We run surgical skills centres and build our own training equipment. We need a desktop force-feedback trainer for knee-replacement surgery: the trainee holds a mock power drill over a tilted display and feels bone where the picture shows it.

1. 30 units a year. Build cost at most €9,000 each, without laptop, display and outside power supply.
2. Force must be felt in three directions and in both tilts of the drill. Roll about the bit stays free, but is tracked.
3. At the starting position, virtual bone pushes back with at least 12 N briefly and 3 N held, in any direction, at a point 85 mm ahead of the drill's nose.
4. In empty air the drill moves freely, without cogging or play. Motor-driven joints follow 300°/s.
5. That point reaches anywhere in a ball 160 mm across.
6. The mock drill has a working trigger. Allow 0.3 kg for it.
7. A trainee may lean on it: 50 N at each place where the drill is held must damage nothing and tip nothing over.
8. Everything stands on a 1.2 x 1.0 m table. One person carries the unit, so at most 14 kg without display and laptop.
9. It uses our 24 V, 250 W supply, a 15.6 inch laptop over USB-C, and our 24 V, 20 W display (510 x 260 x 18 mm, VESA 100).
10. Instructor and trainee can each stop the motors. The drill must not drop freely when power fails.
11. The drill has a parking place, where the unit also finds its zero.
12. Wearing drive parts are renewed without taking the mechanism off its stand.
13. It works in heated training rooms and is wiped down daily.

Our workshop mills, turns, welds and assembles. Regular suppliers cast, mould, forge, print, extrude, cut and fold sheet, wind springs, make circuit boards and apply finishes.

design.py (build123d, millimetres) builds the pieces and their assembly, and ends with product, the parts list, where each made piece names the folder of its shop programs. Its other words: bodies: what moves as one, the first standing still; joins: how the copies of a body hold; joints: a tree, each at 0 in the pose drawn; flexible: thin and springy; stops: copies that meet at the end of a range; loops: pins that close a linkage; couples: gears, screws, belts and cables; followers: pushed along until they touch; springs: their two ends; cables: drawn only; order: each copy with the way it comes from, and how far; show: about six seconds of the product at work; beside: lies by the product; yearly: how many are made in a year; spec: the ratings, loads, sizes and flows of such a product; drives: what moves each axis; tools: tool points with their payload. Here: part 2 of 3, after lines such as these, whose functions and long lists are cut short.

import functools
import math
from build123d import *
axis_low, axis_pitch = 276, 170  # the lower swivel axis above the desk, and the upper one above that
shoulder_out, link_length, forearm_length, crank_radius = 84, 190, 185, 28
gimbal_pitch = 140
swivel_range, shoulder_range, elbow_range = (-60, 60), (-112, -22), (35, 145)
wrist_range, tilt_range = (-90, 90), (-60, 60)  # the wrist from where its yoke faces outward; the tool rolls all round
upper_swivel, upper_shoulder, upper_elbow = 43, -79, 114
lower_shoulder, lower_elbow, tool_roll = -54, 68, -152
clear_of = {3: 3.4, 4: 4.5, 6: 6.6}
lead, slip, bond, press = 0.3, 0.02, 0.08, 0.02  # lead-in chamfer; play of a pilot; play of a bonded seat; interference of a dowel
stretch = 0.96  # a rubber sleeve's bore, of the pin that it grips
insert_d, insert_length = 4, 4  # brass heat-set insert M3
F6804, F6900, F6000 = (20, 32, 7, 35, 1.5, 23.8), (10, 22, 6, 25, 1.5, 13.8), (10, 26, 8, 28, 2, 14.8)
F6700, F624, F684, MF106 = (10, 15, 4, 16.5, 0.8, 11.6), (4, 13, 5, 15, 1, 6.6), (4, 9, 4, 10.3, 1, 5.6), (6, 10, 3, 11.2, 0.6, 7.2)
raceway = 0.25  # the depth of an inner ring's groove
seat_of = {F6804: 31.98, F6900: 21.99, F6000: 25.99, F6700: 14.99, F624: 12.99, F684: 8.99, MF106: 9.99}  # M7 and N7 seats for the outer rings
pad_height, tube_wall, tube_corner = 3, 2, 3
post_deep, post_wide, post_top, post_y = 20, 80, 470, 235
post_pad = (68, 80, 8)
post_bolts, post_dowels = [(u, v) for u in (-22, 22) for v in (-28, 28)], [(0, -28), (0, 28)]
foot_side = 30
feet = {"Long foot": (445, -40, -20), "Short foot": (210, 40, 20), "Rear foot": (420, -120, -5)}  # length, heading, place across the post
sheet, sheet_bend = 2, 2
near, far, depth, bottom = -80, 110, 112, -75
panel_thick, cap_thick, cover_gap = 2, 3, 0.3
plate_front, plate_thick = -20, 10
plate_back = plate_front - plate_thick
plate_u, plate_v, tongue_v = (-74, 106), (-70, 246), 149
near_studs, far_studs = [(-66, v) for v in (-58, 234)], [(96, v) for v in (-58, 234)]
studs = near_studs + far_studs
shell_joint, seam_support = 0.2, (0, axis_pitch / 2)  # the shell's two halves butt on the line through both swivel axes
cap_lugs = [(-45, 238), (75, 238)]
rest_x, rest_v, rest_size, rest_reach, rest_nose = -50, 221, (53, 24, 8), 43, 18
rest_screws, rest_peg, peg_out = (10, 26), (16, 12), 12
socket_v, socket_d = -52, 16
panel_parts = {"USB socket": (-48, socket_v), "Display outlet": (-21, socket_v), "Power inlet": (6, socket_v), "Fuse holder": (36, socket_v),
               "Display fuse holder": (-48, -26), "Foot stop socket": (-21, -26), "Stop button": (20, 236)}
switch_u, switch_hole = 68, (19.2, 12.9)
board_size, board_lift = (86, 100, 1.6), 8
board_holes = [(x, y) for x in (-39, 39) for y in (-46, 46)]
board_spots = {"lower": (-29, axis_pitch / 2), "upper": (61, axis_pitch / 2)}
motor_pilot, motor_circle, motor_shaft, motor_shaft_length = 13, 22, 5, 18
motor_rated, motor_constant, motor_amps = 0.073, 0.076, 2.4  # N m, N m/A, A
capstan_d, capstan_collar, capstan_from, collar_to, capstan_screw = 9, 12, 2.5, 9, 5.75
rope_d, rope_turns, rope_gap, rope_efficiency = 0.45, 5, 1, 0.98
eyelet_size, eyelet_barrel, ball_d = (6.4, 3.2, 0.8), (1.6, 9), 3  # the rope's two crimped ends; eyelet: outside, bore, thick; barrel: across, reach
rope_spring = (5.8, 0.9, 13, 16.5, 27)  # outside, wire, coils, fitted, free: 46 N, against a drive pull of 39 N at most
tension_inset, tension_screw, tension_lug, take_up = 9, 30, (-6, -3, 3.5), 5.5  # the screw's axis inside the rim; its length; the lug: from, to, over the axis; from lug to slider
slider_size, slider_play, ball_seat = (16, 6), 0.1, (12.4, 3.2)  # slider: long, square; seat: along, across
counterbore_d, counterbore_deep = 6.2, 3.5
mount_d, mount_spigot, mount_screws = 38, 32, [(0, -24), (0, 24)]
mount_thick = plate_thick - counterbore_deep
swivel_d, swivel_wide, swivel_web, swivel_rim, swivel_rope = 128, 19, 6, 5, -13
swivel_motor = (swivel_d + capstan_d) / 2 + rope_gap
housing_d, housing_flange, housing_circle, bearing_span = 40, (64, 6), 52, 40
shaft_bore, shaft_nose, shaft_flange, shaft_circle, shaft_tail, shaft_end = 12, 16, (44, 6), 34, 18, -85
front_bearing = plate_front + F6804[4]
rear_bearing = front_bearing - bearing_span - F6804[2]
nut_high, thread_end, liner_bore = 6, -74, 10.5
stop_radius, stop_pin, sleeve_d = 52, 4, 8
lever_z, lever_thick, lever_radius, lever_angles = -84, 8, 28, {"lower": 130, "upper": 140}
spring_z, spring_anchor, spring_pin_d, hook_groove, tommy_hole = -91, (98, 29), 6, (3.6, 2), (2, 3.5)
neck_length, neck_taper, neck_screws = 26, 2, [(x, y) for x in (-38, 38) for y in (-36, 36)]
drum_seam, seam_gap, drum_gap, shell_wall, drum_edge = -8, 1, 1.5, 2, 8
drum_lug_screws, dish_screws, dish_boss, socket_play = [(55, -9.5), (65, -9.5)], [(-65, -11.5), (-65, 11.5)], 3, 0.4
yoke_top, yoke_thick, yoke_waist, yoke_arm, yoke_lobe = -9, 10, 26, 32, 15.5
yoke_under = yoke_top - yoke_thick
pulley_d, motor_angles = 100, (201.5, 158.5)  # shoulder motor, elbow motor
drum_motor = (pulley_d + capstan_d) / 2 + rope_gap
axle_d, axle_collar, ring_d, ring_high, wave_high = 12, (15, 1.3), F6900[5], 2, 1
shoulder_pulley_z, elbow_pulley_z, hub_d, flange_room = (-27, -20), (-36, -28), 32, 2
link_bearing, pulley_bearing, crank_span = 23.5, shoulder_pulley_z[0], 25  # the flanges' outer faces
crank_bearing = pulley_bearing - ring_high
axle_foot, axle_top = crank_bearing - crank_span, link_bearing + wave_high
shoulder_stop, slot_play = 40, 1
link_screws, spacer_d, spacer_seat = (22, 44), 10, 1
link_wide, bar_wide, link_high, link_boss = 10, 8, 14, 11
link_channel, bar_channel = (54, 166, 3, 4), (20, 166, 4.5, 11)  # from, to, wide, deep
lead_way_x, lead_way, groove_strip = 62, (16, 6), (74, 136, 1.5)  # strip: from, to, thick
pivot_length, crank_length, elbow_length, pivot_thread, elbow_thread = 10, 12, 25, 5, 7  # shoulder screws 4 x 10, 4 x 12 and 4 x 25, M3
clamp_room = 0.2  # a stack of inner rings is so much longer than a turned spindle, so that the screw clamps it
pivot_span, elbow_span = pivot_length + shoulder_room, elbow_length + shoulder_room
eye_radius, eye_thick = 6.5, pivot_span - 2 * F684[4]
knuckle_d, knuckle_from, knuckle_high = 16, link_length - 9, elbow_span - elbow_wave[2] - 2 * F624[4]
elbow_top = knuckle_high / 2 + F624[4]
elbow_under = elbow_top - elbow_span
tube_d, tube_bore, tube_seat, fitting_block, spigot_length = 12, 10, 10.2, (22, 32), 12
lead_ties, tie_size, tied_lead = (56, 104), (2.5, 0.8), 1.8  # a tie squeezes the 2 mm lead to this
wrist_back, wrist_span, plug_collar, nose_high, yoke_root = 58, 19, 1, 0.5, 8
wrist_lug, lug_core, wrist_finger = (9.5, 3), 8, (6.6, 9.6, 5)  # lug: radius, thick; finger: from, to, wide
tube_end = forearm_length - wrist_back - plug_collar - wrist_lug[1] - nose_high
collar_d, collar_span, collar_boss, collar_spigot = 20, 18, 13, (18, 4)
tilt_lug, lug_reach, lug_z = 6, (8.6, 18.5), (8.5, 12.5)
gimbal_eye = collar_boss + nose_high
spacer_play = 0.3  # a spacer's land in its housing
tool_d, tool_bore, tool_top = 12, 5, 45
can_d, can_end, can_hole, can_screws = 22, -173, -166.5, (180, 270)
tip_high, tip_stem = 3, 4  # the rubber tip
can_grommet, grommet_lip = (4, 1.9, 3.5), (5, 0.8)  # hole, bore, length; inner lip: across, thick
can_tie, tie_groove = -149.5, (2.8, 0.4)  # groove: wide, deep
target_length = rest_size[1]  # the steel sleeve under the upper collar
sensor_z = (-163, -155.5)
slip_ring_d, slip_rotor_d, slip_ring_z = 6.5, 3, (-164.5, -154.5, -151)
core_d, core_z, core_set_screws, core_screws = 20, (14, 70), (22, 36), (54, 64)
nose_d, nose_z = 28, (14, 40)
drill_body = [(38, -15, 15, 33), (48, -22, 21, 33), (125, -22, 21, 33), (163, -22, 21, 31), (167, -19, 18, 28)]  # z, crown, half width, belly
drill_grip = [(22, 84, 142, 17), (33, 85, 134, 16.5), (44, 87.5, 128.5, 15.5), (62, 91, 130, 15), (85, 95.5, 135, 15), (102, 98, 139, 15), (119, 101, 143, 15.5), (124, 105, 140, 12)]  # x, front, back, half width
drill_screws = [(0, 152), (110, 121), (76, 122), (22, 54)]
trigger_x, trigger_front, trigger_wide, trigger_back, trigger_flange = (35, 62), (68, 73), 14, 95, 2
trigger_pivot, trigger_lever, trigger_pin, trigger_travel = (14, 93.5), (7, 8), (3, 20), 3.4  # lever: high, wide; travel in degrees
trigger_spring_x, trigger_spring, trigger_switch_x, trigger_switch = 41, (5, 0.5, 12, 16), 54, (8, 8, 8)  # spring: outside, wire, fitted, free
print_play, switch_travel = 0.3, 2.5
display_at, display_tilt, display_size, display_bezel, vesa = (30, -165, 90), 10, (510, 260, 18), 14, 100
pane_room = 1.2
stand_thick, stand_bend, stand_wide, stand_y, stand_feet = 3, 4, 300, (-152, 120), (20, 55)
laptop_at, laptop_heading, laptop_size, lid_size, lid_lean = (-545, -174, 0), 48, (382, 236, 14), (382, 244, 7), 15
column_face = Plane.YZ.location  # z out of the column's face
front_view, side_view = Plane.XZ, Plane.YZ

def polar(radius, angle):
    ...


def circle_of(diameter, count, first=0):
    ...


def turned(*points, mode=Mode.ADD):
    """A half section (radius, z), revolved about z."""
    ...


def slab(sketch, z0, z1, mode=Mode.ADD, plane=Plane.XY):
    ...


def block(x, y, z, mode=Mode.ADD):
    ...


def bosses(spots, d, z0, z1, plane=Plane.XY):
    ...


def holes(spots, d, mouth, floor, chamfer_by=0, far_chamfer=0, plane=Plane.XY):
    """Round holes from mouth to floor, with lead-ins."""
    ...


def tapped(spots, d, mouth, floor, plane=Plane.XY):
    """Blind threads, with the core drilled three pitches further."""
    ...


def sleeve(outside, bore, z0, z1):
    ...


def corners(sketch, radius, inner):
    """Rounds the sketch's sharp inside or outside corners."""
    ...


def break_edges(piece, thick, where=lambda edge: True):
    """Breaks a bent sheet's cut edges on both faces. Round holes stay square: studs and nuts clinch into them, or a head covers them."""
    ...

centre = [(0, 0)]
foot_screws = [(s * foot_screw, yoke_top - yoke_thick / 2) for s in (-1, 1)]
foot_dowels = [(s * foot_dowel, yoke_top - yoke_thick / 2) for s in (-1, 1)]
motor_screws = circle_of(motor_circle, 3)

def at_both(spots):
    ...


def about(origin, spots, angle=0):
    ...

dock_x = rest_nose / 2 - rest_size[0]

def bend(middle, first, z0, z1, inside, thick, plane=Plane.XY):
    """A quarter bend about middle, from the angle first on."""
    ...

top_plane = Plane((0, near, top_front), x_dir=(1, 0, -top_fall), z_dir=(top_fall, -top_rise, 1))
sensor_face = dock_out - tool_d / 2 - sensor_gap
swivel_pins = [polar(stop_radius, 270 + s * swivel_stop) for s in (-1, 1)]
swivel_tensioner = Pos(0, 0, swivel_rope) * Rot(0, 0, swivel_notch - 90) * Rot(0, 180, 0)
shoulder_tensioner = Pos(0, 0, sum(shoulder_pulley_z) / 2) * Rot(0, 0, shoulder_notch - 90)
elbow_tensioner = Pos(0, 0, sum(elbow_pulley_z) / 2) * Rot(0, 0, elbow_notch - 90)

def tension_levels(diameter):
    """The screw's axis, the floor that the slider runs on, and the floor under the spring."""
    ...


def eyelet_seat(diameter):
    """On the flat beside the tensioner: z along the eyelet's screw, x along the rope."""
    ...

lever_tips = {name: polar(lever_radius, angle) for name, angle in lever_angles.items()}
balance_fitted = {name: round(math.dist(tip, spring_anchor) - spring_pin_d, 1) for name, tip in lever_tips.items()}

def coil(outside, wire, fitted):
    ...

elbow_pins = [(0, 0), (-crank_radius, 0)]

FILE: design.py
def make_forearm_tube():
    with BuildPart() as tube:
        bosses(centre, tube_d, fitting_block[1], tube_end, side_view)
        holes(centre, tube_bore, fitting_block[1], tube_end, plane=side_view)
        for end, inwards in ((fitting_block[1], 1), (tube_end, -1)):  # drilled seats for the bonded spigots
            holes(centre, tube_seat, end, end + inwards * (spigot_length + 1), plane=side_view)
    return tube.part


def make_wrist_plug():
    """Bonded into the tube; the gimbal yoke turns on its spindle, from one side of the lug on +y to the other."""
    r, spigot, spindle, (radius, thick) = tube_d / 2, (tube_seat - bond) / 2, (MF106[0] - slip) / 2, wrist_lug
    nose = plug_collar + thick + nose_high
    top = nose + wrist_span - clamp_room
    with BuildPart() as plug:
        turned((0, -spigot_length), (spigot - 0.5, -spigot_length), (spigot, 0.5 - spigot_length), (spigot, 0), (r, 0), (r, plug_collar), (MF106[5] / 2, plug_collar),
               (MF106[5] / 2, nose), (spindle, nose), (spindle, top - lead), (spindle - lead, top), (0, top))
        with BuildSketch() as lug:
            Circle(radius)
            with Locations((0, wrist_finger[2] / 2)):
                Rectangle(2 * radius, radius, align=(Align.CENTER, Align.MIN), mode=Mode.INTERSECT)
            Circle(lug_core / 2)
            corners(lug, 2.6, inner=True)
        slab(lug, plug_collar, plug_collar + thick)
        tapped(centre, 3, top, top - 7)
    return plug.part


barrel_x = (-wrist_back + MF106[4], -wrist_back + wrist_span - MF106[4])
eye_y = (gimbal_eye + F684[4], gimbal_eye + F684[4] + eye_thick)


def lug_flank(radius):
    """A point (x, z) of the yoke that the flank of the collar's lug meets at full tilt."""
    x, z = about((0, 0), [(tilt_lug / 2, radius)], -tilt_range[1])[0]
    return x, -z


def make_gimbal_yoke():
    """One-sided: x along the forearm, y along the tilt axis, the origin on the tool's axis."""
    x0, x1, (y0, y1), r, (root, crest, wide) = barrel_x[1] - yoke_root, barrel_x[1], eye_y, eye_radius, wrist_finger
    (horn_x, horn_z), (valley_x, valley_z) = lug_flank(lug_z[1] + 1), lug_flank(4)
    with BuildPart() as yoke:
        with BuildSketch() as outline:
            Polygon((x0, 0), (x1, 0), (x1, y0 - 5), (x1 + 8, y0), (horn_x, y0), (horn_x, y1), (x0 + 13, y1), (x0, y0), align=None)
            fillet(outline.vertices().filter_by(lambda p: p.Y > 1 and p.X < -1), 4.5)
        extrude(amount=r, both=True)
        with BuildSketch() as eye:  # a horn and a notch, whose faces stop the tilt
            Polygon((-wrist_back, r), (-wrist_back, -r), (-horn_x - 2, -r), (-horn_x, horn_z), (-valley_x, valley_z), (valley_x, valley_z), (horn_x, horn_z), (horn_x, 0), polar(r, 60), (0, r), align=None)
            Circle(r)
            fillet(eye.vertices().filter_by(lambda p: p.Y < 0 and r - 0.1 < math.hypot(p.X, p.Y) < r + 0.1), 1.6)
        slab(eye, -y1, 0, Mode.INTERSECT, front_view)
        with BuildSketch() as barrel:
            Circle(r)
            Polygon(polar(r, -64), (crest, -wide / 2), (crest, wide / 2), polar(r, 64), align=None)
        slab(barrel, *barrel_x, plane=side_view)
        block((-wrist_back - nose_high - wrist_lug[1] + 0.2, barrel_x[0]), (root, crest), (-wide / 2, wide / 2))  # the finger that stops the wrist
        holes(centre, seat_of[MF106], *barrel_x, lead, plane=side_view)
        holes(centre, seat_of[F684], -y1, -y0, lead, plane=front_view)
    return yoke.part


collar_half = collar_span / 2 - F6700[4]


def spacer(size, span):
    """Lies between two inner rings, and is faced to suit its housing. Its land keeps it in line until the shaft goes in."""
    bore, nose, land, length = (size[0] + 0.1) / 2, size[5] / 2, (size[1] - spacer_play) / 2, span - 2 * size[2]
    with BuildPart() as ring:
        turned((bore, 0), (nose, 0), (nose, nose_high), (land, nose_high), (land, length - nose_high), (nose, length - nose_high), (nose, length), (bore, length))
    return ring.part


def make_pivot_spacer():
    return spacer(F684, pivot_span)


def make_wrist_spacer():
    return spacer(MF106, wrist_span)


def make_collar_spacer():
    return spacer(F6700, collar_span)


def make_hub_spacer():
    """Faced 0.02 shorter than the gap that its two rings leave without play, which preloads the elbow pulley's bearings."""
    return spacer(F6000, crank_span)


def make_collar():
    """The tool shaft rolls in it; the tilt screw goes into the boss on +y."""
    with BuildPart() as collar:
        with BuildSketch() as outline:
            Circle(collar_d / 2)
            Polygon(polar(collar_d / 2, 30), (4.5, collar_boss), (-4.5, collar_boss), polar(collar_d / 2, 150), align=None)
        slab(outline, -collar_half + collar_spigot[1], collar_half)
        bosses(centre, collar_spigot[0] - 2 * slip, -collar_half, 0)
        block((-tilt_lug / 2, tilt_lug / 2), (lug_reach[0], collar_boss), (collar_half, lug_z[1]))  # the lug that stops the tilt
        block((-tilt_lug / 2, tilt_lug / 2), lug_reach, lug_z)
        holes(centre, seat_of[F6700], collar_half, -collar_half, lead, lead)
        holes(centre, 3, -collar_boss, 0, plane=front_view)
    return collar.part


# ================================================================ tool
tool_end = -gimbal_pitch - collar_span / 2 + 0.2


def make_tool_shaft():
    """Hollow for the trigger's wires; thread M6 in the tip for the encoder's magnet screw."""
    r, journal, bore, low, high = tool_d / 2, (F6700[0] - slip) / 2, tool_bore / 2, -gimbal_pitch + collar_span / 2, -collar_span / 2 - target_length
    with BuildPart() as shaft:
        turned((bore, tool_end), (journal - lead, tool_end), (journal, tool_end + lead), (journal, low), (r, low), (r, high), (journal, high),
               (journal, tool_top - lead), (journal - lead, tool_top), (bore + lead, tool_top), (bore, tool_top - lead))
        holes(centre, 6, tool_end, tool_end + 10)
    return shaft.part


def make_target_sleeve():
    """Flush with the shaft where it stands in the dock: the home sensor sees steel at its full range."""
    r, bore = tool_d / 2, F6700[0] / 2
    with BuildPart() as target:
        turned((bore, lead), (bore + lead, 0), (r, 0), (r, target_length), (bore, target_length))
    return target.part


can_mouth = -gimbal_pitch - collar_half + collar_spigot[1]
can_screw_z = can_mouth - collar_spigot[1] / 2 - 0.2


def make_encoder_can():
    """Open under the rubber tip, where the tool lead is plugged in and its grommet slid into a notch. A tie in the groove takes the pull off the plug."""
    r, bore = can_d / 2, collar_spigot[0] / 2
    with BuildPart() as can:
        turned((bore - 1, can_end + lead), (bore - 1 + lead, can_end), (r, can_end), (r, can_mouth), (bore + lead, can_mouth), (bore, can_mouth - lead), (bore, sensor_z[0]), (bore - 1, sensor_z[0]))
        with BuildSketch() as notch:
            SlotCenterPoint((0, can_end), (0, can_hole), can_grommet[0])
        slab(notch, 0, r, Mode.SUBTRACT, side_view)
        wide, deep = tie_groove
        turned((r - deep, can_tie - wide / 2), (r, can_tie - wide / 2), (r, can_tie + wide / 2), (r - deep, can_tie + wide / 2), mode=Mode.SUBTRACT)
        for angle in can_screws:  # set screws M2
            holes([(0, can_screw_z)], 2, r, 0, plane=side_view.rotated((0, 0, angle)))
    return can.part


def make_rubber_tip():
    r, stem = can_d / 2, collar_spigot[0] / 2 - 1 + 0.15
    with BuildPart() as tip:
        turned((0, -tip_high), (r, -tip_high), (r, 0), (stem, 0), (stem, tip_stem - 0.5), (stem - 0.5, tip_stem), (0, tip_stem))
        fillet(tip.edges().sort_by(Axis.Z)[0], 2)
    return tip.part


def make_magnet_screw():
    with BuildPart() as screw:
        with BuildSketch():
            RegularPolygon(5, 6, major_radius=False)
        extrude(amount=-5)
        bosses(centre, F6700[5], -1, 0)
        bosses(centre, 6, 0, 8)
        holes(centre, slip_rotor_d + 0.2, -5, 8)
    return screw.part


def make_roll_sensor():
    with BuildPart() as sensor:
        bosses(centre, collar_spigot[0] - bond, *sensor_z)
        holes(centre, slip_ring_d + bond, *sensor_z)
        block((-7, -3.5), (-3.4, 3.4), (can_hole - 1.5, sensor_z[0]))  # the tool lead's socket
    return sensor.part


def make_slip_ring():
    with BuildPart() as stator:
        bosses(centre, slip_ring_d, *slip_ring_z[:2])
        holes(centre, slip_rotor_d + 0.06, slip_ring_z[1], slip_ring_z[1] - 5)
    return stator.part


def make_slip_rotor():
    with BuildPart() as rotor:
        bosses(centre, slip_rotor_d, slip_ring_z[1] - 4.9, slip_ring_z[2])
    return rotor.part


def make_handpiece_core():
    """Set on the shaft by two screws, it preloads the upper collar and carries the drill's halves."""
    r, seat, nose = core_d / 2, F6700[0] / 2, collar_span / 2
    with BuildPart() as core:
        turned((seat + lead, nose), (tool_d / 2 + 0.3, nose), (tool_d / 2 + 0.3, core_z[0]), (r, core_z[0]), (r, core_z[1] - 0.5), (r - 0.5, core_z[1]), (3, core_z[1]),
               (3, tool_top + 3), (seat, tool_top + 3), (seat, nose + lead))
        holes([(0, z) for z in core_set_screws], 4, r, 0, plane=side_view)
        holes([(0, z) for z in core_screws], 3, r, 0, plane=front_view)
    return core.part


def drill_solid(wall):
    """The handpiece's outside, or with a wall the room inside it."""
    with BuildPart(mode=Mode.PRIVATE) as solid:
        for k, (z, crown, half, belly) in enumerate(drill_body):
            with BuildSketch(Plane.XY.offset(z + wall * ((k == 0) + (k == 1) / 2 - (k == 4) - (k == 3) / 2))) as section:
                with Locations(((crown + belly) / 2, 0)):
                    Rectangle(belly - crown - 2 * wall, 2 * (half - wall))
                fillet(section.vertices().group_by(Axis.X)[0], half - wall - 0.5)
                fillet(section.vertices().group_by(Axis.X)[-1], 7 - wall)
        loft(ruled=True)
        sections = []
        for k, (x, front, back, half) in enumerate(drill_grip):
            with BuildSketch(side_view.offset(x - wall * ((k == 7) + (k == 6) / 2)), mode=Mode.PRIVATE) as section:
                with Locations((0, (front + back) / 2)):
                    RectangleRounded(2 * (half - wall), back - front - 2 * wall, 0.7 * half - wall)
            sections.append(section.sketch.face())
        loft(sections[:-1])
        loft(sections[-2:], ruled=True)
        if not wall:
            turned((0, nose_z[0]), (nose_d / 2 - 1, nose_z[0]), (nose_d / 2, nose_z[0] + 1), (nose_d / 2, nose_z[1]), (0, nose_z[1]))
    return solid.part


trigger_face = trigger_back + trigger_flange
spring_seat = trigger_face - 6
switch_z = trigger_face + 4


@functools.cache
def drill_whole():
    (x0, x1), half, play = trigger_x, trigger_wide / 2, print_play
    with BuildPart() as drill:
        with BuildPart(mode=Mode.PRIVATE) as room:
            add(drill_solid(shell_wall))
            holes(drill_screws, 10, -30, 30, plane=front_view)  # screw bosses
            block((-6, 6), (-30, 30), (core_screws[0] - 6, core_screws[1] + 5), Mode.SUBTRACT)  # the core's saddle
            holes([trigger_pivot], 8, -30, 30, plane=front_view)  # the trigger's pivot
            block((x0 - 5, x1 + 5), (-30, 30), (80, switch_z + trigger_switch[2] + 2), Mode.SUBTRACT)  # the trigger's guide
        add(drill_solid(0))
        add(room.part, mode=Mode.SUBTRACT)
        holes(centre, core_d + 0.2, nose_z[0], core_z[1] + 1)
        block((x0 - play, x1 + 2 * play), (-half - play, half + play), (70, trigger_back), Mode.SUBTRACT)
        (high, wide), (pivot_x, pivot_z) = trigger_lever, trigger_pivot
        stop = lambda x: about(trigger_pivot, [(x - pivot_x, trigger_face - pivot_z)], trigger_travel)[0]
        with BuildSketch() as pocket:  # the flange rests on its floor, and stops on its sloping roof
            Polygon((x0 - 2 - 2 * play, trigger_back), (x1 + 2 + play, trigger_back), stop(x1 + 2 + 2 * play), stop(x0 - 2 - play), align=None)
        slab(pocket, -half - 2 - play, half + 2 + play, Mode.SUBTRACT, front_view)
        block((pivot_x - high, x0 - 2), (-wide / 2 - play, wide / 2 + play), (pivot_z - high, pivot_z + high), Mode.SUBTRACT)
        block((x0 - 2, x0), (-wide / 2 - play, wide / 2 + play), (pivot_z - high / 2 - play, trigger_back), Mode.SUBTRACT)
        holes([trigger_pivot], trigger_pin[0] + 0.1, -trigger_pin[1] / 2 - 0.1, trigger_pin[1] / 2 + 0.1, plane=front_view)
        holes([(trigger_spring_x, 0)], trigger_spring[0] + 0.8, trigger_face, spring_seat + trigger_spring[2])
        wide, deep, high = trigger_switch
        block((trigger_switch_x - wide / 2 - 0.15, trigger_switch_x + wide / 2 + 0.15), (-deep / 2 - 0.15, deep / 2 + 0.15), (switch_z - 0.1, switch_z + high + 0.1), Mode.SUBTRACT)
        holes([(trigger_switch_x, 0)], 5, trigger_face, switch_z + high + 3)
    return drill.part


def make_drill_near_half():
    with BuildPart() as half:
        add(drill_whole())
        split(bisect_by=front_view, keep=Keep.BOTTOM)
        holes(drill_screws, insert_d, 0, -insert_length - 2, plane=front_view)
    return half.part


def make_drill_far_half():
    with BuildPart() as half:
        add(drill_whole())
        split(bisect_by=front_view)
        for spots, seat in ((drill_screws, 6), ([(0, z) for z in core_screws], core_d / 2 + 4)):
            holes(spots, clear_of[3], 0, seat, plane=front_view)
            holes(spots, counterbore_d, seat, 30, plane=front_view)
    return half.part


def make_trigger():
    """Swings on a pin inside the drill, so that it can't cock in its opening."""
    (x0, x1), half = trigger_x, trigger_wide / 2
    with BuildPart() as trigger:
        with BuildSketch(front_view):
            Polygon((x0, trigger_front[0]), (x1, trigger_front[1]), (x1, trigger_back), (x0, trigger_back), align=None)
        extrude(amount=half, both=True)
        fillet(trigger.edges().filter_by(lambda e: e.center().Z < trigger_front[1] and abs(e.center().Y) > 1), 3)
        block((x0 - 2, x1 + 2), (-half - 2, half + 2), (trigger_back, trigger_face))
        with BuildSketch() as lever:
            SlotCenterPoint(((trigger_pivot[0] + x0 + 1) / 2, trigger_pivot[1]), trigger_pivot, trigger_lever[0])
        slab(lever, -trigger_lever[1] / 2, trigger_lever[1] / 2, plane=front_view)
        holes([trigger_pivot], trigger_pin[0] + 0.25, -half, half, plane=front_view)
        holes([(trigger_spring_x, 0)], trigger_spring[0] + 0.8, trigger_face, spring_seat)
    return trigger.part


def make_trigger_spring():
    return coil(*trigger_spring[:3])


def make_trigger_switch():
    wide, deep, high = trigger_switch
    with BuildPart() as switch:
        block((-wide / 2, wide / 2), (-deep / 2, deep / 2), (0, high))
        holes(centre, 3.1, 0, 6)
    return switch.part


# ================================================================ display and laptop
vesa_holes = [(x * vesa / 2, y * vesa / 2) for x in (-1, 1) for y in (-1, 1)]  # VESA 100, M4
display_frame = Pos(*display_at) * Rot(display_tilt, 0, 0)


def make_display():
    wide, high, thick = display_size
    with BuildPart() as case:
        with BuildSketch():
            RectangleRounded(wide, high, 3)
        extrude(amount=-thick)
        chamfer(case.edges().group_by(Axis.Z)[-1], 1)
        with BuildSketch():
            Rectangle(wide - 2 * display_bezel, high - 2 * display_bezel)
        extrude(amount=-3, mode=Mode.SUBTRACT)
        holes(vesa_holes, 4, -thick, -thick + 9)
    return case.part


def pane(wide, high, thick):
    """The screen in a recess of that size."""
    with BuildPart() as glass:
        block((pane_room - wide / 2, wide / 2 - pane_room), (pane_room - high / 2, high / 2 - pane_room), (0, thick))
    return glass.part


stand_turn = stand_thick + stand_bend
stand_flat = stand_wide / 2 - stand_turn
stand_frame = display_frame * Pos(0, 0, -display_size[2])
desk = stand_frame.inverse() * Pos(display_at[0], 0, 0)  # the desk, seen from the stand's tilted top
desk_y = [(stand_frame * Pos(0, y, -stand_turn)).position.Y for y in stand_y]


def stand_cheek():
    """A cheek in (y, z) of the tilted top, between its two bends."""
    low = [(desk * Pos(0, y, stand_turn)).position for y in desk_y]
    with BuildSketch() as cheek:
        Polygon((stand_y[0], -stand_turn), (low[0].Y, low[0].Z), (low[1].Y, low[1].Z), (stand_y[1], -stand_turn), align=None)
    return cheek


def stand_foot(side):
    """A foot on the desk: from the end of its bend outward, wider at the back."""
    root = stand_wide / 2 + stand_bend
    with BuildSketch() as foot:
        Polygon(*[(side * (root + out), y) for out, y in ((0, desk_y[0]), *zip(stand_feet, desk_y), (0, desk_y[1]))][::side], align=None)
        fillet(foot.vertices().filter_by(lambda p: abs(p.X) > root + 1), 10)
    return foot


def make_display_stand():
    with BuildPart() as stand:
        for s, first in ((1, 180), (-1, 270)):
            slab(stand_cheek(), *sorted((s * stand_wide / 2, s * (stand_wide / 2 - stand_thick))), plane=side_view)
            bend((s * (stand_wide / 2 + stand_bend), stand_turn), first, -desk_y[1], -desk_y[0], stand_bend, stand_thick, Plane(desk * front_view.location))
            slab(stand_foot(s), 0, stand_thick, plane=Plane(desk))
        block((-stand_flat, stand_flat), stand_y, (-stand_thick, 0))
        break_edges(stand, stand_thick, lambda edge: not math.isclose(abs(edge.tangent_at().Y), 1))
        for s, first in ((1, 0), (-1, 90)):
            bend((s * stand_flat, -stand_turn), first, -stand_y[1], -stand_y[0], stand_bend, stand_thick, front_view)
        holes(vesa_holes, clear_of[4], 0, -stand_thick)
    return stand.part


def make_laptop_base():
    wide, deep, thick = laptop_size
    with BuildPart() as base:
        with BuildSketch(side_view):
            Polygon((8, 0), (8, thick), (-deep, thick - 5), (-deep, 0), align=None)
        extrude(amount=wide / 2, both=True)
        fillet(base.edges().filter_by(Axis.Z), 5)
        block((-170, 170), (-135, -25), (thick - 4, thick), Mode.SUBTRACT)
        with BuildSketch(Plane.XY.offset(thick - 4)):
            with Locations((0, -80)):
                with GridLocations(18.7, 18, 18, 6):
                    Rectangle(16, 15.5)
        extrude(amount=2)
        block((-55, 55), (-220, -150), (thick - 5.5, thick), Mode.SUBTRACT)
        block((-wide / 2 + 6, wide / 2 - 6), (-6, 8), (thick - 3, thick), Mode.SUBTRACT)
    return base.part


def make_laptop_lid():
    wide, high, thick = lid_size
    with BuildPart() as lid:
        with BuildSketch():
            with Locations((0, high / 2 + 2)):
                RectangleRounded(wide, high - 4, 4)
            with Locations((0, 4)):
                Rectangle(wide - 12, 8)
        extrude(amount=-thick)
        block((-172, 172), (26, 226), (-2, 0), Mode.SUBTRACT)
    return lid.part


# ================================================================ standard parts
def screw_with(d, length, head, key, socket):
    with BuildPart() as screw:
        turned((0, -length), (0.38 * d, -length), (d / 2, 0.12 * d - length), *head)
        with BuildSketch(Plane.XY.offset(head[-1][1])):
            RegularPolygon(key / 2, 6, major_radius=False)
        extrude(amount=-socket, mode=Mode.SUBTRACT)
    return screw.part


def cap_screw(d, length):
    r, key = {3: (2.75, 2.5), 4: (3.5, 3), 6: (5, 5)}[d]
    return screw_with(d, length, [(d / 2, 0), (r, 0), (r, 0.9 * d), (0.9 * r, d), (0, d)], key, 0.55 * d)


def button_screw(d, length):
    r, high = 0.95 * d, 0.55 * d
    return screw_with(d, length, [(d / 2, 0), (r, 0), (r, 0.15 * high), (0.91 * r, 0.4 * high), (0.45 * r, high), (0, high)], {3: 2, 4: 2.5}[d], 0.6 * high)


def countersunk_screw(d, length):
    return screw_with(d, length, [(d / 2, -0.62 * d), (1.12 * d, 0), (0, 0)], 2.5, 1.8)


def set_screw(d, length):
    return screw_with(d, length, [(d / 2, 0), (0, 0)], d / 2, 0.39 * length)


def shoulder_screw(length, threaded=pivot_thread):
    return screw_with(3, length + threaded, [(1.5, -length), (1.8, -length), (2, 0.2 - length), (2, 0), (3, 0), (3, 2.7), (2.7, 3), (0, 3)], 2, 1.8)


def dowel(d, length):
    with BuildPart() as pin:
        turned((0, 0), (0.4 * d, 0), (d / 2, 0.1 * d), (d / 2, length - 0.1 * d), (0.4 * d, length), (0, length))
    return pin.part


def outer_ring(size):
    """The flange's face at z = 0, the rest above it. The balls are drawn as a rib that runs in the inner ring's groove."""
    bore, outside, wide, flange, rim, inner = size
    land, shield, balls = (outside - inner + bore) / 2, inner / 2 + 0.03, (wide / 3 + 0.03, 2 * wide / 3 - 0.03)
    with BuildPart() as ring:
        turned((land, 0), (flange / 2, 0), (flange / 2, rim), (outside / 2, rim), (outside / 2, wide), (land, wide), (land, wide - 0.3), (shield, wide - 0.3), (shield, 0.3), (land, 0.3))
        sleeve(2 * land, 2 * (shield - raceway), *balls)
    return ring.part


def inner_ring(size):
    bore, _, wide, _, _, inner = size
    with BuildPart() as ring:
        sleeve(inner, bore, 0, wide)
        track = inner / 2 - raceway
        turned((track, wide / 3), (inner, wide / 3), (inner, 2 * wide / 3), (track, 2 * wide / 3), mode=Mode.SUBTRACT)
    return ring.part


def hex_part(across, high, bores, stud=0):
    with BuildPart() as part:
        with BuildSketch():
            RegularPolygon(across / 2, 6, major_radius=False)
        extrude(amount=high)
        for d, z0, z1 in bores:
            holes(centre, d, z0, z1)
        if stud:
            bosses(centre, bores[0][0], -stud, 0)
    return part.part


def make_insert_nut():
    """M3, with a nylon insert."""
    with BuildPart() as nut:
        add(hex_part(5.5, 2.4, [(3, 0, 2.4)]))
        turned((1.5, 2.4), (2.6, 2.4), (2.6, 3.6), (2.2, 4), (1.5, 4))
    return nut.part


def make_lock_nut():
    with BuildPart() as nut:
        turned((10, 0), (12, 0), (12, 1), (16, 1), (16, nut_high), (10, nut_high))
        with PolarLocations(16, 4):
            Box(4, 4, 3 * nut_high, mode=Mode.SUBTRACT)
    return nut.part


def make_clinch_nut():
    with BuildPart() as nut:
        turned((2, -0.9), (2.7, -0.9), (2.7, 0), (3.95, 0), (3.95, 2), (2, 2))
    return nut.part


def make_stud():
    with BuildPart() as stud:
        turned((0, 0), (2, 0), (2, 34.5), (1.55, 35), (0, 35))
    return stud.part


def grommet(hole, bore, length):
    """Its lip stands on z = 0."""
    r = hole / stretch / 2
    with BuildPart() as bush:
        turned((bore / 2, -length), (r, -length), (r, 0), (r + 0.8, 0), (r + 0.5, 0.8), (bore / 2, 0.8))
    return bush.part


def make_can_grommet():
    """Slit along one side, so that it goes round the lead behind the plug."""
    (hole, bore, length), (lip, thick) = can_grommet, grommet_lip
    with BuildPart() as bush:
        add(grommet(hole, bore, length))
        sleeve(lip, bore, -length - thick, -length)
        block((-0.05, 0.05), (0, hole), (-length - thick, length), Mode.SUBTRACT)
    return bush.part


def make_link_grommet():
    """Lines the tool lead's way into the lower arm's link."""
    length, wide = lead_way
    with BuildPart() as bush:
        with BuildSketch():
            SlotOverall(length + 0.2, wide + 0.2)
            SlotOverall(length - 1.6, wide - 1.6, mode=Mode.SUBTRACT)
        extrude(amount=link_channel[3] - link_high)
    return bush.part


def make_groove_strip():
    """Shuts the tool lead into the link's groove."""
    start, end, thick = groove_strip
    with BuildPart() as strip:
        block((start, end), (-link_channel[2] / 2 - 0.1, link_channel[2] / 2 + 0.1), (0, thick))
    return strip.part


def tie_round(r, crest):
    """A cable tie about x, round a tube of radius r and over the tool lead under it."""
    (wide, thick), leave = tie_size, math.degrees(math.acos(r / crest)) + 3
    with BuildPart() as tie:
        with BuildSketch() as loop:
            for more, mode in ((thick, Mode.ADD), (0, Mode.SUBTRACT)):
                Circle(r + more, mode=mode)
                Polygon(polar(r + more, -90 - leave), (-1.2, -crest - more), (1.2, -crest - more), polar(r + more, leave - 90), align=None, mode=mode)
        slab(loop, -wide / 2, wide / 2, plane=side_view)
    return tie.part


def make_cable_tie():
    return tie_round(tube_d / 2, tube_d / 2 + tied_lead)


def make_can_tie():
    return tie_round(can_d / 2 - tie_groove[1], can_d / 2 + tied_lead)


def make_rubber_pad():
    with BuildPart() as pad:
        turned((0, 0), (10, 0), (8.4, -pad_height), (0, -pad_height))
    return pad.part


def panel_part(length, mouth):
    """A round socket or fuse holder, thread M16 x 1, its flange on z = 0."""
    with BuildPart() as part:
        turned((0, -length), (6, -length), (6, -10), (socket_d / 2, -10), (socket_d / 2, 0), (10, 0), (10, 2), (8, 3), (0, 3))
        with BuildSketch(Plane.XY.offset(3)):
            SlotOverall(*mouth)
        extrude(amount=-2 if mouth[1] < 2 else -8, mode=Mode.SUBTRACT)
    return part.part


def make_stop_button():
    """Thread M16 x 1, its collar on z = 0."""
    with BuildPart() as button:
        turned((0, -28), (7.5, -28), (7.5, -10), (socket_d / 2, -10), (socket_d / 2, 0), (11, 0), (11, 7), (7, 7), (7, 12), (15, 12), (15, 17), (11, 20), (0, 21))
    return button.part

def make_power_switch():
    with BuildPart() as switch:
        block((-10.5, 10.5), (-7.5, 7.5), (0, 2))
        block((-9.5, 9.5), (-6.35, 6.35), (-11, 0))
        block((-3.9, 3.9), (-2.4, 2.4), (-17.1, -11))
        with BuildSketch(front_view):  # the two spring barbs
            Polygon((-10.1, -sheet - 0.05), (-9.5, -7), (9.5, -7), (10.1, -sheet - 0.05), align=None)
        extrude(amount=2, both=True)
        with BuildSketch(front_view):
            Polygon((-8.3, 2), (8.3, 2), (8.3, 5.1), (-8.3, 3), align=None)
        extrude(amount=5, both=True)
    return switch.part


def spot(frame, x=0, y=0, z=0):
    return (frame * Pos(x, y, z)).position


def way(frame, x, y, z):
    return (spot(frame, x, y, z) - spot(frame)).normalized()


class Arm:
    """The frames of one arm's links."""

    def __init__(self, name, level, swivel, shoulder, elbow):
        self.name, self.angles = name, (swivel, shoulder, elbow)
        self.base = Pos(0, 0, axis_low + level) * column_face
        self.swivel = self.base * Rot(0, 0, swivel)
        self.yoke = Pos(0, 0, axis_low + level) * Rot(swivel, 0, 0) * Pos(shoulder_out, 0, 0)
        self.link = self.yoke * Rot(0, 0, shoulder)
        self.crank = self.link * Rot(0, 0, elbow)
        self.bar = self.crank * Pos(crank_radius, 0, 0) * Rot(0, 0, -elbow)
        self.forearm = self.link * Pos(link_length, 0, 0) * Rot(0, 0, elbow - 180)
        self.wrist = spot(self.forearm, forearm_length)

    def hold(self, shaft):
        along = way(self.forearm, 1, 0, 0)
        across = along.cross(shaft).normalized()
        self.gimbal = Plane(self.wrist, x_dir=along, z_dir=along.cross(across)).location
        self.collar = Plane(self.wrist, x_dir=across.cross(shaft), z_dir=shaft).location


upper = Arm("upper", axis_pitch, upper_swivel, upper_shoulder, upper_elbow)
# The tool shaft sets the lower swivel: its wrist lies gimbal_pitch from the upper one.
own, other = (wrist - Vector(0, 0, axis_low) for wrist in (Arm("lower", 0, 0, lower_shoulder, lower_elbow).wrist, upper.wrist))
lower_swivel = math.degrees(math.atan2(-other.Z, -other.Y) + math.acos(((own.X - other.X) ** 2 + own.Y**2 + other.Y**2 + other.Z**2 - gimbal_pitch**2) / (-2 * own.Y * math.hypot(other.Y, other.Z))))
lower = Arm("lower", 0, lower_swivel, lower_shoulder, lower_elbow)
for arm in (lower, upper):
    arm.hold((upper.wrist - lower.wrist).normalized())
tool = upper.collar * Rot(0, 0, tool_roll)
column = Pos(0, 0, axis_low)
plate = column * column_face * Pos(0, 0, plate_back)

# ================================================================ every copy: its place, its body, and its step of the assembly
places, bodies, joins, order = {}, {"frame": []}, [], []
joints, stops, loops, couples, drives, springs, cables = [], [], [], [], [], [], []
flip, along_x, along_y = Rot(180, 0, 0), Rot(0, 90, 0), Rot(-90, 0, 0)
world = Location()


def place(piece, at, body="frame"):
    places.setdefault(piece, []).append(at)
    bodies.setdefault(body, []).append(copy := f"{piece}-{len(places[piece])}")
    return copy


def step(steps, copies, frame=None, travel=20):
    """The copies come in along the frame's z."""
    steps.append({"put": copies, **({"from": list(way(frame, 0, 0, 1)), "travel": travel} if frame else {})})


def put(steps, piece, frames, body="frame", travel=20, back=False, join=None):
    """Places copies, and brings each in along its own z (or against it); join: (copy, how)."""
    frames = frames if isinstance(frames, list) else [frames]
    copies = [place(piece, at, body) for at in frames]
    step(steps, copies, (frames[0] * flip if back else frames[0]) if steps else None, travel)
    joins.extend([copy, *join] for copy in copies if join)
    return copies[0] if len(copies) == 1 else copies


def slide_on(steps, name, own, *path):
    """A group that leaves its place by several straight moves."""
    steps += [{"group": name, "steps": own}, {"put": ["@" + name], "path": list(path)}]


def group(steps, name, own, frame, travel):
    steps.append({"group": name, "steps": own})
    step(steps, ["@" + name], frame, travel)


def each(frame, spots, z, turn=world):
    return [frame * Pos(*at, z) * turn for at in spots]


def bearing(steps, size, at, seat, outside, inside, how="press"):
    """A flanged bearing, put in from its flange's side."""
    outer, inner = place(f"Bearing {size} outer", at, outside), place(f"Bearing {size} inner", at, inside)
    joins.append([outer, seat, how])
    step(steps, [outer, inner], at * flip, 15)
    return inner


bearing_spacers = {"F684": ("Pivot spacer", F684[2]), "MF106": ("Wrist spacer", MF106[2]), "F6700": ("Collar spacer", F6700[2]), "F6000": ("Hub spacer", F6000[2])}


def bearing_pair(steps, size, frame, span, seat, outside, inside):
    """Two bearings, flanges outward; where a screw clamps their inner rings, a spacer lies between them."""
    first = bearing(steps, size, frame * Pos(0, 0, -span / 2), seat, outside, inside)
    if size in bearing_spacers:
        piece, wide = bearing_spacers[size]
        put(steps, piece, frame * Pos(0, 0, wide - span / 2), inside, span)
    return [first, bearing(steps, size, frame * flip * Pos(0, 0, -span / 2), seat, outside, inside)]


def knuckle(steps, frame, fork, body, forearm):
    """A bearing in each cheek of a fork. The lower one slides: its wave washer preloads the pair, and a wicking compound bonds it once the nut is tight."""
    at = frame * Pos(link_length, 0, 0)
    bearing(steps, "F624", at * Pos(0, 0, elbow_top) * flip, fork, body, forearm)
    put(steps, "Wave washer", at * Pos(0, 0, -knuckle_high / 2) * flip, body, 10)
    bearing(steps, "F624", at * Pos(0, 0, elbow_under), fork, body, forearm, "glue")


def hinge(name, on, moves, frame, span=None, now=0, between=None):
    """between: the two copies that meet at both ends of its range."""
    joints.append({"name": name, "type": "hinge", "on": on, "moves": moves, "at": list(spot(frame)), "axis": list(way(frame, 0, 0, 1)),
                   **({"range": [round(end - now, 1) for end in span]} if span else {})})
    stops.extend({"joint": name, "at": end, "between": between} for end in (joints[-1]["range"] if between else ()))


def drive(steps, joint, frame, body, size, wheel, diameter, travel):
    """A motor with its capstan; +x of frame points away from the pulley."""
    own, rotor = [], joint + " rotor"
    case, shaft = place("Motor", frame, body), place("Motor shaft", frame, rotor)
    step(own, [case, shaft])
    drum = put(own, size, frame, rotor, 30)
    put(own, "Set screw M3x3", frame * Pos(motor_shaft / 2 - 0.5 + 3, 0, capstan_screw) * along_x, rotor, 10)
    group(steps, joint + " motor", own, frame * flip, travel)
    put(steps, "Screw M3x10", each(frame, motor_screws, plate_thick - counterbore_deep), body)
    hinge(rotor, body, rotor, frame)
    ratio = rope_efficiency * (diameter + rope_d) / (capstan_d + rope_d)
    drives.append({"joint": joint, "by": [case, shaft], "rated": round(ratio * motor_rated, 2), "peak": round(ratio * motor_constant * motor_amps, 2), "speed": 300})
    couples.append({"follows": rotor, "drive": joint, "between": [drum, wheel], "crossed": True})
    return couples[-1]


def wind(steps, couple, piece, at, carrier, tensioner, diameter, body):
    """The eyelet is screwed down, the rope wound, its ball laid in the slider, and the tension screw drawn up until the spring has its fitted length.
    The screw is set again after the rope is run in."""
    seat, line = tensioner * eyelet_seat(diameter), tensioner * Pos(0, tension_levels(diameter)[0], 0)
    slider, head = line * Pos(tension_lug[1] + take_up, 0, 0), line * Pos(tension_lug[0] - rope_spring[3], 0, 0)
    put(steps, "Rope eyelet", seat, body, 10)
    put(steps, "Button screw M3x6", seat * Pos(0, 0, eyelet_size[2]), body, 12)
    step(steps, [place("Rope slider", slider, body)], line * along_y, 15)
    spring = place("Rope spring", head * along_x, body)
    step(steps, [spring], line * along_y, 15)
    springs.append({"copy": spring, "from": [body, list(spot(head))], "to": [body, list(spot(line, tension_lug[0]))]})
    couple["belt"] = place(piece, at, carrier)
    steps.append({"put": [couple["belt"]], "in_place": "wound"})
    put(steps, "Rope ball", slider * Pos(ball_seat[0] + (ball_seat[1] - ball_d) / 2, 0, 0) * along_y, body, 15)
    put(steps, "Tension screw", head * along_x * flip, body, 45)


def hook_up(steps, piece, first, second, pin, fitted, frame, body):
    """An extension spring, from the pin at first toward second; each is (body, point)."""
    line = (second[1] - first[1]).normalized()
    start = first[1] + line * pin / 2
    spring = place(piece, Plane(start, z_dir=line).location, body)
    step(steps, [spring], frame, 30)
    springs.append({"copy": spring, "from": [first[0], list(start)], "to": [second[0], list(start + line * fitted)]})


def build_stand():
    at = Pos(plate_back - post_pad[2] - post_deep / 2, post_y, pad_height)
    post = put(order, "Post", at)
    pad = put(order, "Post pad", plate * Pos(post_y, tongue_v, -post_pad[2]), join=(post, "weld"))  # all fillet welds
    tubes = []
    for name, (length, heading, across) in feet.items():
        frame = at * Pos(math.copysign(post_deep / 2, 90 - abs(heading)), across, foot_side / 2) * Rot(0, 0, heading)
        tubes.append((place(name, frame), frame, length))
        joins.append([tubes[-1][0], post, "weld"])
        step(order, [tubes[-1][0]], frame * along_x, 60)
    for copy, frame, length in tubes:
        put(order, "Foot plug", frame * Pos(length, 0, 0) * along_x, join=(copy, "press"))
        put(order, "Rubber pad", each(frame, [(length - 15, 0)] + [(35, 0)] * (copy == "Short foot-1"), -foot_side / 2), back=True, join=(copy, "glue"))
    put(order, "Post plug", at * Pos(0, 0, post_top - pad_height), join=(post, "press"))
    put(order, "Dowel 5x16", each(plate, about((post_y, tongue_v), post_dowels), -post_pad[2] + 0.5), join=(pad, "press"))
    main = put(order, "Main plate", plate, travel=30)
    put(order, "Screw M6x16", each(plate, about((post_y, tongue_v), post_bolts), plate_thick), travel=30)
    put(order, "Seam spacer", plate * Pos(*seam_support, plate_thick))
    for at in at_both([spring_anchor]):
        put(order, "Spring post", plate * Pos(*at) * flip)
        put(order, "Screw M6x16", plate * Pos(*at, plate_thick), travel=30)
    return main


def build_swivel(arm, main):
    name, body = arm.name + " swivel", arm.name + " yoke"
    housing = put(order, "Bearing housing", arm.base * Pos(0, 0, plate_back), travel=30, back=True)
    put(order, "Screw M4x16", each(arm.base, circle_of(housing_circle, 4), plate_back - housing_flange[1], flip), travel=50)
    bearing_pair(order, "F6804", arm.base * Pos(0, 0, (front_bearing + rear_bearing) / 2), front_bearing - rear_bearing, housing, "frame", body)
    pin = put(order, "Dowel 4x20", arm.base * Pos(0, -stop_radius, plate_back + 2), join=(main, "press"))
    put(order, "Stop sleeve", arm.base * Pos(0, -stop_radius, plate_front + 3), join=(pin, "press"))
    own = []
    pulley = put(own, "Swivel pulley", arm.swivel, body)
    put(own, "Dowel 4x16", each(arm.swivel, swivel_pins, -16.5), body, back=True, join=(pulley, "press"))
    put(own, "Dowel 3x10", each(arm.swivel, foot_dowels, -5.5), body, join=(pulley, "press"))
    shaft = put(own, "Swivel shaft", arm.swivel, body, 30, back=True)
    put(own, "Cable liner", arm.swivel * Pos(0, 0, shaft_end - 1), body, 95, back=True, join=(shaft, "press"))
    put(own, "Countersunk screw M4x12", each(arm.swivel, circle_of(shaft_circle, 4, 45), 0), body)
    unit, mount = [], arm.base * Pos(swivel_motor, 0, plate_back - mount_thick)
    put(unit, "Motor mount", mount)
    couple = drive(unit, name, mount, "frame", "Long capstan", pulley, swivel_d, 40)
    group(order, name, own, arm.base, 100)
    put(order, "Lock nut", arm.swivel * Pos(0, 0, rear_bearing) * flip, body, 30)
    group(order, name + " drive", unit, arm.base * flip, 50)
    put(order, "Screw M4x16", each(mount, mount_screws, 0, flip), travel=85)
    wind(order, couple, "Swivel rope", arm.base * Pos(0, 0, swivel_rope), "frame", arm.swivel * swivel_tensioner, swivel_d, body)
    hinge(name, "frame", body, arm.base, swivel_range, arm.angles[0])


def shell_half(piece, spots):
    own = []
    half = put(own, piece, column)
    put(own, "Stud M4x35", each(column * column_face, spots, 0, flip), back=True, travel=45, join=(half, "press"))
    put(own, "Shell spacer", each(column * column_face, spots, plate_front), back=True, travel=40)
    return own, half


def build_shell():
    """Both halves go on after the arms, and come off again when their pillars are slackened."""
    (own, shell), side = shell_half("Column shell", near_studs), column * Pos(rest_x, near, rest_v)
    put(own, "Clinch nut M4", [side * Pos(-along, sheet, 0) * along_y for along in rest_screws], travel=10, join=(shell, "press"))
    put(own, "Wall grommet", side * Pos(dock_x, sheet, 0) * along_y, travel=10, join=(shell, "press"))
    dock = []
    rest = put(dock, "Tool rest", side)
    # The sensor is bonded while it touches a shim of sensor_gap on a 12 mm pin in the vee, so the print's scatter stays out of the gap.
    put(dock, "Home sensor", side * Pos(dock_x, -sensor_face, 0) * along_y, travel=35, join=(rest, "glue"))
    group(own, "dock", dock, side * along_y * flip, 20)
    put(own, "Button screw M4x10", [side * Pos(-along, 3 - rest_size[2], 0) * along_y * flip for along in rest_screws])
    slide_on(order, "shell", own, (0, -85, 0), (-130, 0, 0))
    slide_on(order, "service cover", shell_half("Service cover", far_studs)[0], (0, 80, 0), (300, 0, 0))
    put(order, "Pillar M4x80", each(plate, studs, 0, flip), travel=30)


def build_forearm(arm):
    own, name, body, gimbal = [], arm.name, arm.name + " forearm", arm.name + " gimbal"
    fitting = put(own, "Elbow fitting", arm.forearm, body)
    tube = place("Forearm tube", arm.forearm, body)
    joins.append([tube, fitting, "glue"])
    step(own, [tube], arm.forearm * along_x, 20)
    plug = put(own, "Wrist plug", arm.forearm * Pos(tube_end, 0, 0) * along_x, body, join=(tube, "glue"))
    small, nose = [], arm.forearm * Pos(forearm_length - wrist_back + wrist_span, 0, 0) * along_x
    yoke = put(small, "Gimbal yoke", arm.gimbal, gimbal)
    bearing_pair(small, "MF106", arm.gimbal * Pos(sum(barrel_x) / 2, 0, 0) * along_x, wrist_span, yoke, gimbal, body)
    bearing_pair(small, "F684", arm.gimbal * Pos(0, sum(eye_y) / 2, 0) * along_y, pivot_span, yoke, gimbal, name + " collar")
    group(own, gimbal, small, arm.forearm * along_x, 30)
    put(own, "Wide washer M3", nose, body)
    put(own, "Button screw M3x6", nose * Pos(0, 0, 0.5), body)
    hinge(name + " forearm", name + " link", body, arm.forearm)
    outward, shaft = way(arm.forearm.inverse() * arm.gimbal, 0, -1, 0), way(arm.gimbal.inverse() * arm.collar, 0, 0, 1)
    twist, lean = math.degrees(math.atan2(outward.Z, outward.Y)), math.degrees(math.atan(shaft.X / shaft.Z))
    hinge(name + " wrist", body, gimbal, arm.gimbal * along_x, wrist_range, twist, [yoke, plug])
    hinge(name + " tilt", gimbal, name + " collar", arm.gimbal * along_y, tilt_range, lean, [yoke, "Collar-1" if arm is upper else "Collar-2"])
    return own


def build_arm(arm):
    name, steps = arm.name, []
    carrier, link, crank, bar = (f"{name} {part}" for part in ("yoke", "link", "crank", "bar"))
    on_axle = lambda z: arm.yoke * Pos(0, 0, z)
    yoke = put(steps, "Yoke", arm.yoke, carrier)
    put(steps, "Axle", arm.yoke, carrier, 50, join=(yoke, "press"))
    pin = put(steps, "Dowel 4x16", arm.yoke * Pos(-shoulder_stop, 0, shoulder_pulley_z[0]), carrier, back=True, join=(yoke, "press"))
    put(steps, "Stop sleeve", arm.yoke * Pos(-shoulder_stop, 0, shoulder_pulley_z[0]), carrier, back=True, join=(pin, "press"))

    first, second = [], []
    shoulder_pulley, elbow_pulley = put(first, "Shoulder pulley", arm.link, link), put(second, "Elbow pulley", arm.crank, crank)
    ropes = [drive(steps, f"{name} {joint}", arm.yoke * Rot(0, 0, angle) * Pos(drum_motor, 0, yoke_top) * flip, carrier, size, wheel, pulley_d, 40)
             for joint, angle, size, wheel in zip(("shoulder", "elbow"), motor_angles, ("Short capstan", "Long capstan"), (shoulder_pulley, elbow_pulley))]
    bearing(first, "F6900", on_axle(pulley_bearing), shoulder_pulley, link, carrier)
    group(steps, name + " shoulder pulley", first, arm.yoke * flip, 45)
    bearing_pair(second, "F6000", on_axle(crank_bearing - crank_span / 2), crank_span, elbow_pulley, crank, carrier)
    pivot = arm.crank * Pos(crank_radius, 0, 0)
    post = put(second, "Crank post", pivot, crank)
    put(second, "Axle cap", pivot * Pos(0, 0, elbow_pulley_z[0]) * flip, crank)
    put(second, "Button screw M4x10", pivot * Pos(0, 0, elbow_pulley_z[0] - ring_high) * flip, crank)
    put(second, "Crank sleeve", pivot * Pos(0, 0, shoulder_pulley_z[0]), crank, 30, join=(post, "press"))
    put(steps, "Axle ring", on_axle(crank_bearing), carrier, back=True)
    group(steps, name + " elbow pulley", second, arm.yoke * flip, 55)
    put(steps, "Axle cap", on_axle(axle_foot) * flip, carrier)
    put(steps, "Button screw M4x10", on_axle(axle_foot - ring_high) * flip, carrier)
    spacers = [(x, 0) for x in link_screws]
    put(steps, "Link spacer", each(arm.link, spacers, shoulder_pulley_z[1] - spacer_seat), link)
    own = []
    upper_link = put(own, "Upper link", arm.link, link)
    hub = put(own, "Link hub", arm.link, link, join=(upper_link, "press"))
    bearing(own, "F6900", on_axle(link_bearing) * flip, hub, link, carrier)
    knuckle(own, arm.link, upper_link, link, name + " forearm")
    if arm is lower:
        put(own, "Link grommet", arm.link * Pos(lead_way_x, 0, link_high / 2), link, 8, join=(upper_link, "press"))
        put(own, "Groove strip", arm.link * Pos(0, 0, -link_high / 2), link, 8, back=True, join=(upper_link, "press"))
    group(steps, link, own, arm.yoke, 80)
    put(steps, "Wave spring", on_axle(link_bearing), carrier)
    put(steps, "Axle cap", on_axle(axle_top), carrier)
    put(steps, "Button screw M4x10", on_axle(axle_top + ring_high), carrier)
    put(steps, "Washer M4", each(arm.link, spacers, link_high / 2), link)
    put(steps, "Screw M4x35", each(arm.link, spacers, link_high / 2 + 0.8), link, 45)
    for couple, angle, wheel, tensioner, body in zip(ropes, motor_angles, (arm.link, arm.crank), (shoulder_tensioner, elbow_tensioner), (link, crank)):
        wind(steps, couple, "Drum rope", on_axle(tensioner.position.Z) * Rot(0, 0, angle), carrier, wheel * tensioner, pulley_d, body)

    own = []
    parallel = put(own, "Parallel bar", arm.bar, bar)
    bearing_pair(own, "F624", arm.bar, 2 * F624[2], parallel, bar, crank)
    knuckle(own, arm.bar, parallel, bar, name + " forearm")
    group(steps, bar, own, arm.yoke, 30)
    put(steps, "Crank screw", pivot * Pos(0, 0, F624[2]), crank)
    group(steps, name + " forearm", build_forearm(arm), arm.link * along_x, 40)
    put(steps, "Elbow screw", each(arm.forearm, elbow_pins, elbow_top), name + " forearm", 35)
    put(steps, "Washer M3", each(arm.forearm, elbow_pins, elbow_under, flip), name + " forearm", 10)
    put(steps, "Nut M3", each(arm.forearm, elbow_pins, elbow_under - nose_high, flip), name + " forearm", 10)

    if arm is lower:
        steps.append({"put": [place("Cable tie", arm.forearm * Pos(x, 0, 0), "lower forearm") for x in lead_ties], "in_place": "tied"})
        joins.extend([copy, "Forearm tube-1", "tie"] for copy in steps[-1]["put"])

    own = []
    cap = put(own, "Drum cap", arm.link, link)
    put(own, "Insert M3", each(arm.link, drum_lug_screws, link_high / 2, flip), link, 10, join=(cap, "press"))
    group(steps, name + " drum cap", own, arm.yoke, 90)
    put(steps, "Screw M3x20", each(arm.link, drum_lug_screws, -link_high / 2, flip), link, 60)
    put(steps, "Drum dish", arm.yoke, carrier, 60, back=True)
    put(steps, "Screw M3x10", each(arm.yoke, dish_screws, yoke_under - dish_boss, flip), carrier, 45)

    put(order, "Neck", arm.swivel, carrier)
    put(order, "Screw M3x8", each(arm.swivel, neck_screws, 4), carrier, 30)
    group(order, name + " arm", steps, arm.base, 220)
    put(order, "Screw M4x16", each(arm.swivel, foot_screws, -swivel_web, flip), carrier, 120)
    hinge(name + " shoulder", carrier, link, arm.yoke, shoulder_range, arm.angles[1])
    # The elbow's stops ride on the shoulder pulley, so its range turns with the shoulder
    hinge(name + " elbow", carrier, crank, arm.yoke, elbow_range, arm.angles[2])
    hinge(name + " bar", crank, bar, arm.bar)
    loops.append({"between": [bar, name + " forearm"], "at": list(spot(arm.bar, link_length)), "axis": list(way(arm.bar, 0, 0, 1))})


def build_balance(arm):
    body, lever = arm.name + " yoke", arm.base * Pos(0, 0, lever_z) * Rot(0, 0, lever_angles[arm.name])
    own = []
    put(own, "Balance lever", lever, body)
    put(own, "Spring pin", lever * Pos(lever_radius, 0, 0) * flip, body)
    group(order, arm.name + " lever", own, arm.base * flip, 40)
    put(order, "Set screw M4x6", lever * Pos(-shaft_tail / 2 - 6, 0, lever_thick / 2) * along_x * flip, body, 8)
    hook, anchor = spot(arm.base, *lever_tips[arm.name], spring_z), spot(arm.base, *spring_anchor, spring_z)
    hook_up(order, arm.name.title() + " balance spring", (body, hook), ("frame", anchor), spring_pin_d, balance_fitted[arm.name], arm.base * flip, "frame")


boards = {name: plate * Pos(*at, -board_lift) * Rot(0, 180, 0) for name, at in board_spots.items()}
rear = column * column_face * Pos(0, 0, -depth)


def close_column():
    for frame in boards.values():
        put(order, "Board spacer M3x8", each(frame, board_holes, -board_lift), travel=90)
        put(order, "Drive board", frame, travel=90)
        put(order, "Button screw M3x6", each(frame, board_holes, board_size[2]), travel=90)
    own = []
    cap = put(own, "Top cap", column)
    put(own, "Insert M3", each(column * column_face, cap_lugs, plate_front, flip), travel=10, join=(cap, "press"))
    put(own, "Top panel", column * top_plane.offset(-panel_thick).location, join=(cap, "glue"))
    group(order, "top", own, world, 70)
    put(order, "Screw M3x14", each(plate, cap_lugs, 0, flip), travel=100)
    own = []
    cover = put(own, "Rear cover", column)
    for piece, at in panel_parts.items():
        put(own, piece, rear * Pos(*at) * flip, travel=40)
        put(own, "Panel nut M16", rear * Pos(*at, sheet), travel=40)
    put(own, "Power switch", rear * Pos(switch_u, socket_v, 0) * flip, travel=30, join=(cover, "snap"))
    group(order, "back", own, rear * flip, 130)
    put(order, "Button screw M4x10", each(rear, studs, 0, flip))


def build_tool():
    steps, body = [], "tool"
    shaft = put(steps, "Tool shaft", tool, body)
    put(steps, "Target sleeve", tool * Pos(0, 0, -collar_span / 2 - target_length), body, 90, join=(shaft, "glue"))
    for arm, way_in in ((upper, world), (lower, flip)):
        own = []
        collar = put(own, "Collar", arm.collar, arm.name + " collar")
        bearing_pair(own, "F6700", arm.collar, collar_span, collar, arm.name + " collar", body)
        group(steps, arm.name + " collar", own, tool * way_in, 70)
    put(steps, "Magnet screw", tool * Pos(0, 0, -gimbal_pitch - collar_span / 2), body, back=True)
    own, tip = [], lower.collar * Pos(0, 0, gimbal_pitch)
    can = put(own, "Encoder can", tip, "lower collar")
    sensor = put(own, "Roll sensor", tip, "lower collar", 40, join=(can, "glue"))
    stator, rotor = place("Slip ring", tip, "lower collar"), place("Slip ring rotor", tool, body)  # its leads turn the rotor
    joins.append([stator, sensor, "glue"])
    step(own, [stator, rotor], tip, 40)
    step(own, [place("Can grommet", tip * Pos(can_d / 2, 0, can_hole) * along_x, "lower collar")], tip * flip, 15)
    joins.append(["Can grommet-1", can, "press"])
    put(own, "Rubber tip", tip * Pos(0, 0, can_end), "lower collar", back=True, join=(can, "press"))
    own.append({"put": [place("Can tie", tip * Pos(0, 0, can_tie) * Rot(0, -90, 0), "lower collar")], "in_place": "tied"})
    joins.append(["Can tie-1", can, "tie"])
    group(steps, "encoder can", own, tool * flip, 30)
    for angle in can_screws:
        put(steps, "Set screw M2x2", tip * Rot(0, 0, angle) * Pos(collar_spigot[0] / 2 - slip + 2, 0, can_screw_z) * along_x, "lower collar", 8)
    put(steps, "Handpiece core", tool, body, 50)
    put(steps, "Set screw M4x5", [tool * Pos(F6700[0] / 2 + 5, 0, z) * along_x for z in core_set_screws], body)
    step(steps, [place("Drill far half", tool, body)], tool * along_y * flip, 30)
    put(steps, "Screw M3x10", [tool * Pos(0, -core_d / 2 - 4, z) * along_y * flip for z in core_screws], body, 30)
    switch = tool * Pos(trigger_switch_x, 0, switch_z)
    step(steps, [place("Trigger switch", switch, body), place("Switch plunger", switch * Pos(0, 0, trigger_face + print_play - switch_z), "plunger")], tool * along_y, 20)
    pivot = tool * Pos(trigger_pivot[0], 0, trigger_pivot[1]) * along_y
    put(steps, "Dowel 3x20", pivot * Pos(0, 0, -trigger_pin[1] / 2), body, 30)
    own = []
    trigger = put(own, "Trigger", tool, "trigger")
    spring = put(own, "Trigger spring", tool * Pos(trigger_spring_x, 0, spring_seat), body)
    group(steps, "trigger", own, tool * along_y, 30)
    own = []
    half = put(own, "Drill near half", tool, body)
    put(own, "Insert M3", [tool * Pos(x, 0, z) * along_y * flip for x, z in drill_screws], body, 10, join=(half, "press"))
    group(steps, "drill half", own, tool * along_y, 30)
    put(steps, "Screw M3x10", [tool * Pos(x, -6, z) * along_y * flip for x, z in drill_screws], body, 30)
    for arm in (upper, lower):
        step(steps, [place("Washer M3", arm.collar * Pos(0, collar_boss, 0) * along_y, arm.name + " collar")], arm.collar * along_y, 10)
    group(order, "tool", steps, Plane((0, 0, 0), z_dir=way(upper.collar, 0, -1, 0) + way(lower.collar, 0, -1, 0)).location, 30)
    for arm in (upper, lower):
        put(order, "Pivot screw", arm.collar * Pos(0, gimbal_eye + pivot_span, 0) * along_y, arm.name + " collar")
    hinge("roll", "upper collar", body, tool)
    for s in (-1, 1):  # the lower collar's two bearings
        loops.append({"between": [body, "lower collar"], "at": list(spot(lower.collar, z=s * (collar_span - F6700[2]) / 2)), "axis": list(way(tool, 0, 0, 1))})
    hinge("trigger", body, "trigger", pivot * flip, (0, trigger_travel), 0, [trigger, "Drill far half-1"])
    joints.append({"name": "plunger", "type": "slide", "on": body, "moves": "plunger", "at": list(spot(switch)), "axis": list(way(tool, 0, 0, 1)), "range": [0, switch_travel]})
    springs.append({"copy": spring, "from": ["trigger", list(spot(tool, trigger_spring_x, 0, spring_seat))], "to": [body, list(spot(tool, trigger_spring_x, 0, spring_seat + trigger_spring[2]))]})


def set_out_screens():
    first = len(bodies["frame"])
    base = Pos(*laptop_at) * Rot(0, 0, laptop_heading)
    lid = base * Pos(0, -3, laptop_size[2] - 3) * Rot(90 - lid_lean, 0, 0) * Pos(0, lid_size[2] * math.tan(math.radians(lid_lean)), 0)
    step(order, [place("Laptop base", base), place("Laptop lid", lid), place("Laptop screen", lid * Pos(0, 126, -2))], world, 60)
    own = []
    step(own, [place("Display", display_frame), place("Display glass", display_frame * Pos(0, 0, -3))])
    put(own, "Display stand", stand_frame, back=True)
    put(own, "Screw M4x10", each(stand_frame, vesa_holes, -stand_thick, flip))
    group(order, "display", own, along_y * flip, 300)
    return bodies["frame"][first:]


main_plate = build_stand()
for arm in (lower, upper):
    build_swivel(arm, main_plate)
for arm in (lower, upper):
    build_arm(arm)
    build_balance(arm)
build_shell()
close_column()
screens = set_out_screens()
build_tool()


# Rail 24 V, 10.4 A from an outside supply: inlet, fuse T 4 A, rocker switch, then the power socket of each drive board and, through a fuse T 1.25 A, the display's outlet; the returns run from the inlet.
# Rail 5 V, 0.5 A from the laptop: USB socket, lower board, link lead, upper board. It feeds the encoders, which stay live when the motors are cut, and each board's 3.3 V regulator.
# Each arm's board: swivel, shoulder and elbow motors (1 A rated, 2.4 A peak, a twisted pair of 0.25 mm2) on bridges 1 to 3, their encoders (A, B and index) on inputs 1 to 3.
# Stop button: one break contact for each board, in the coil circuit of its three relays. A dropped relay parts its motor from the bridge and shorts it, which damps the arm.
# The stop lead has the board's only JST XA plug, which latches; the motors have JST XH and the supply JST VH, so these leads can't be swapped.
# Foot stop: its two break contacts lie in series with the button's, through the socket in the rear cover; while it is unplugged the motors have no power.
# It is a latching switch on a 3 m cord, at the trainee's foot under the desk. It comes with every unit, and is not drawn.
# Lower board, tool input: the roll sensor and, through its socket and the slip ring, the trigger switch. Upper board, tool input: the home sensor in the dock. There are no holding brakes and no fan.
# All signal leads have 1.25 mm plugs, 3.2 thick, which pass the link's grommet, the yoke's groove and the swivel shaft; the tool lead has one at each end.
motor_lead, encoder_lead, tool_lead, trigger_lead, power_wire, data_lead = 2.4, 2.2, 2, 0.8, 2.6, 3
back_plane, front_plane = -103, -62  # where leads cross the column: behind motors and springs, or just over the boards
side_lane, side_plane = -45, -72  # the four-core lead from the foot stop's socket up to the stop button
face = column * column_face
inward, outward = (0, 0, -1), (0, 0, 1)


def via(body, frame, at, heading):
    return [body, list(spot(frame, *at)), list(way(frame, *heading))]


def cable(d, finish, *points):
    cables.append({"d": d, "finish": finish + " rubber", "through": list(points)})
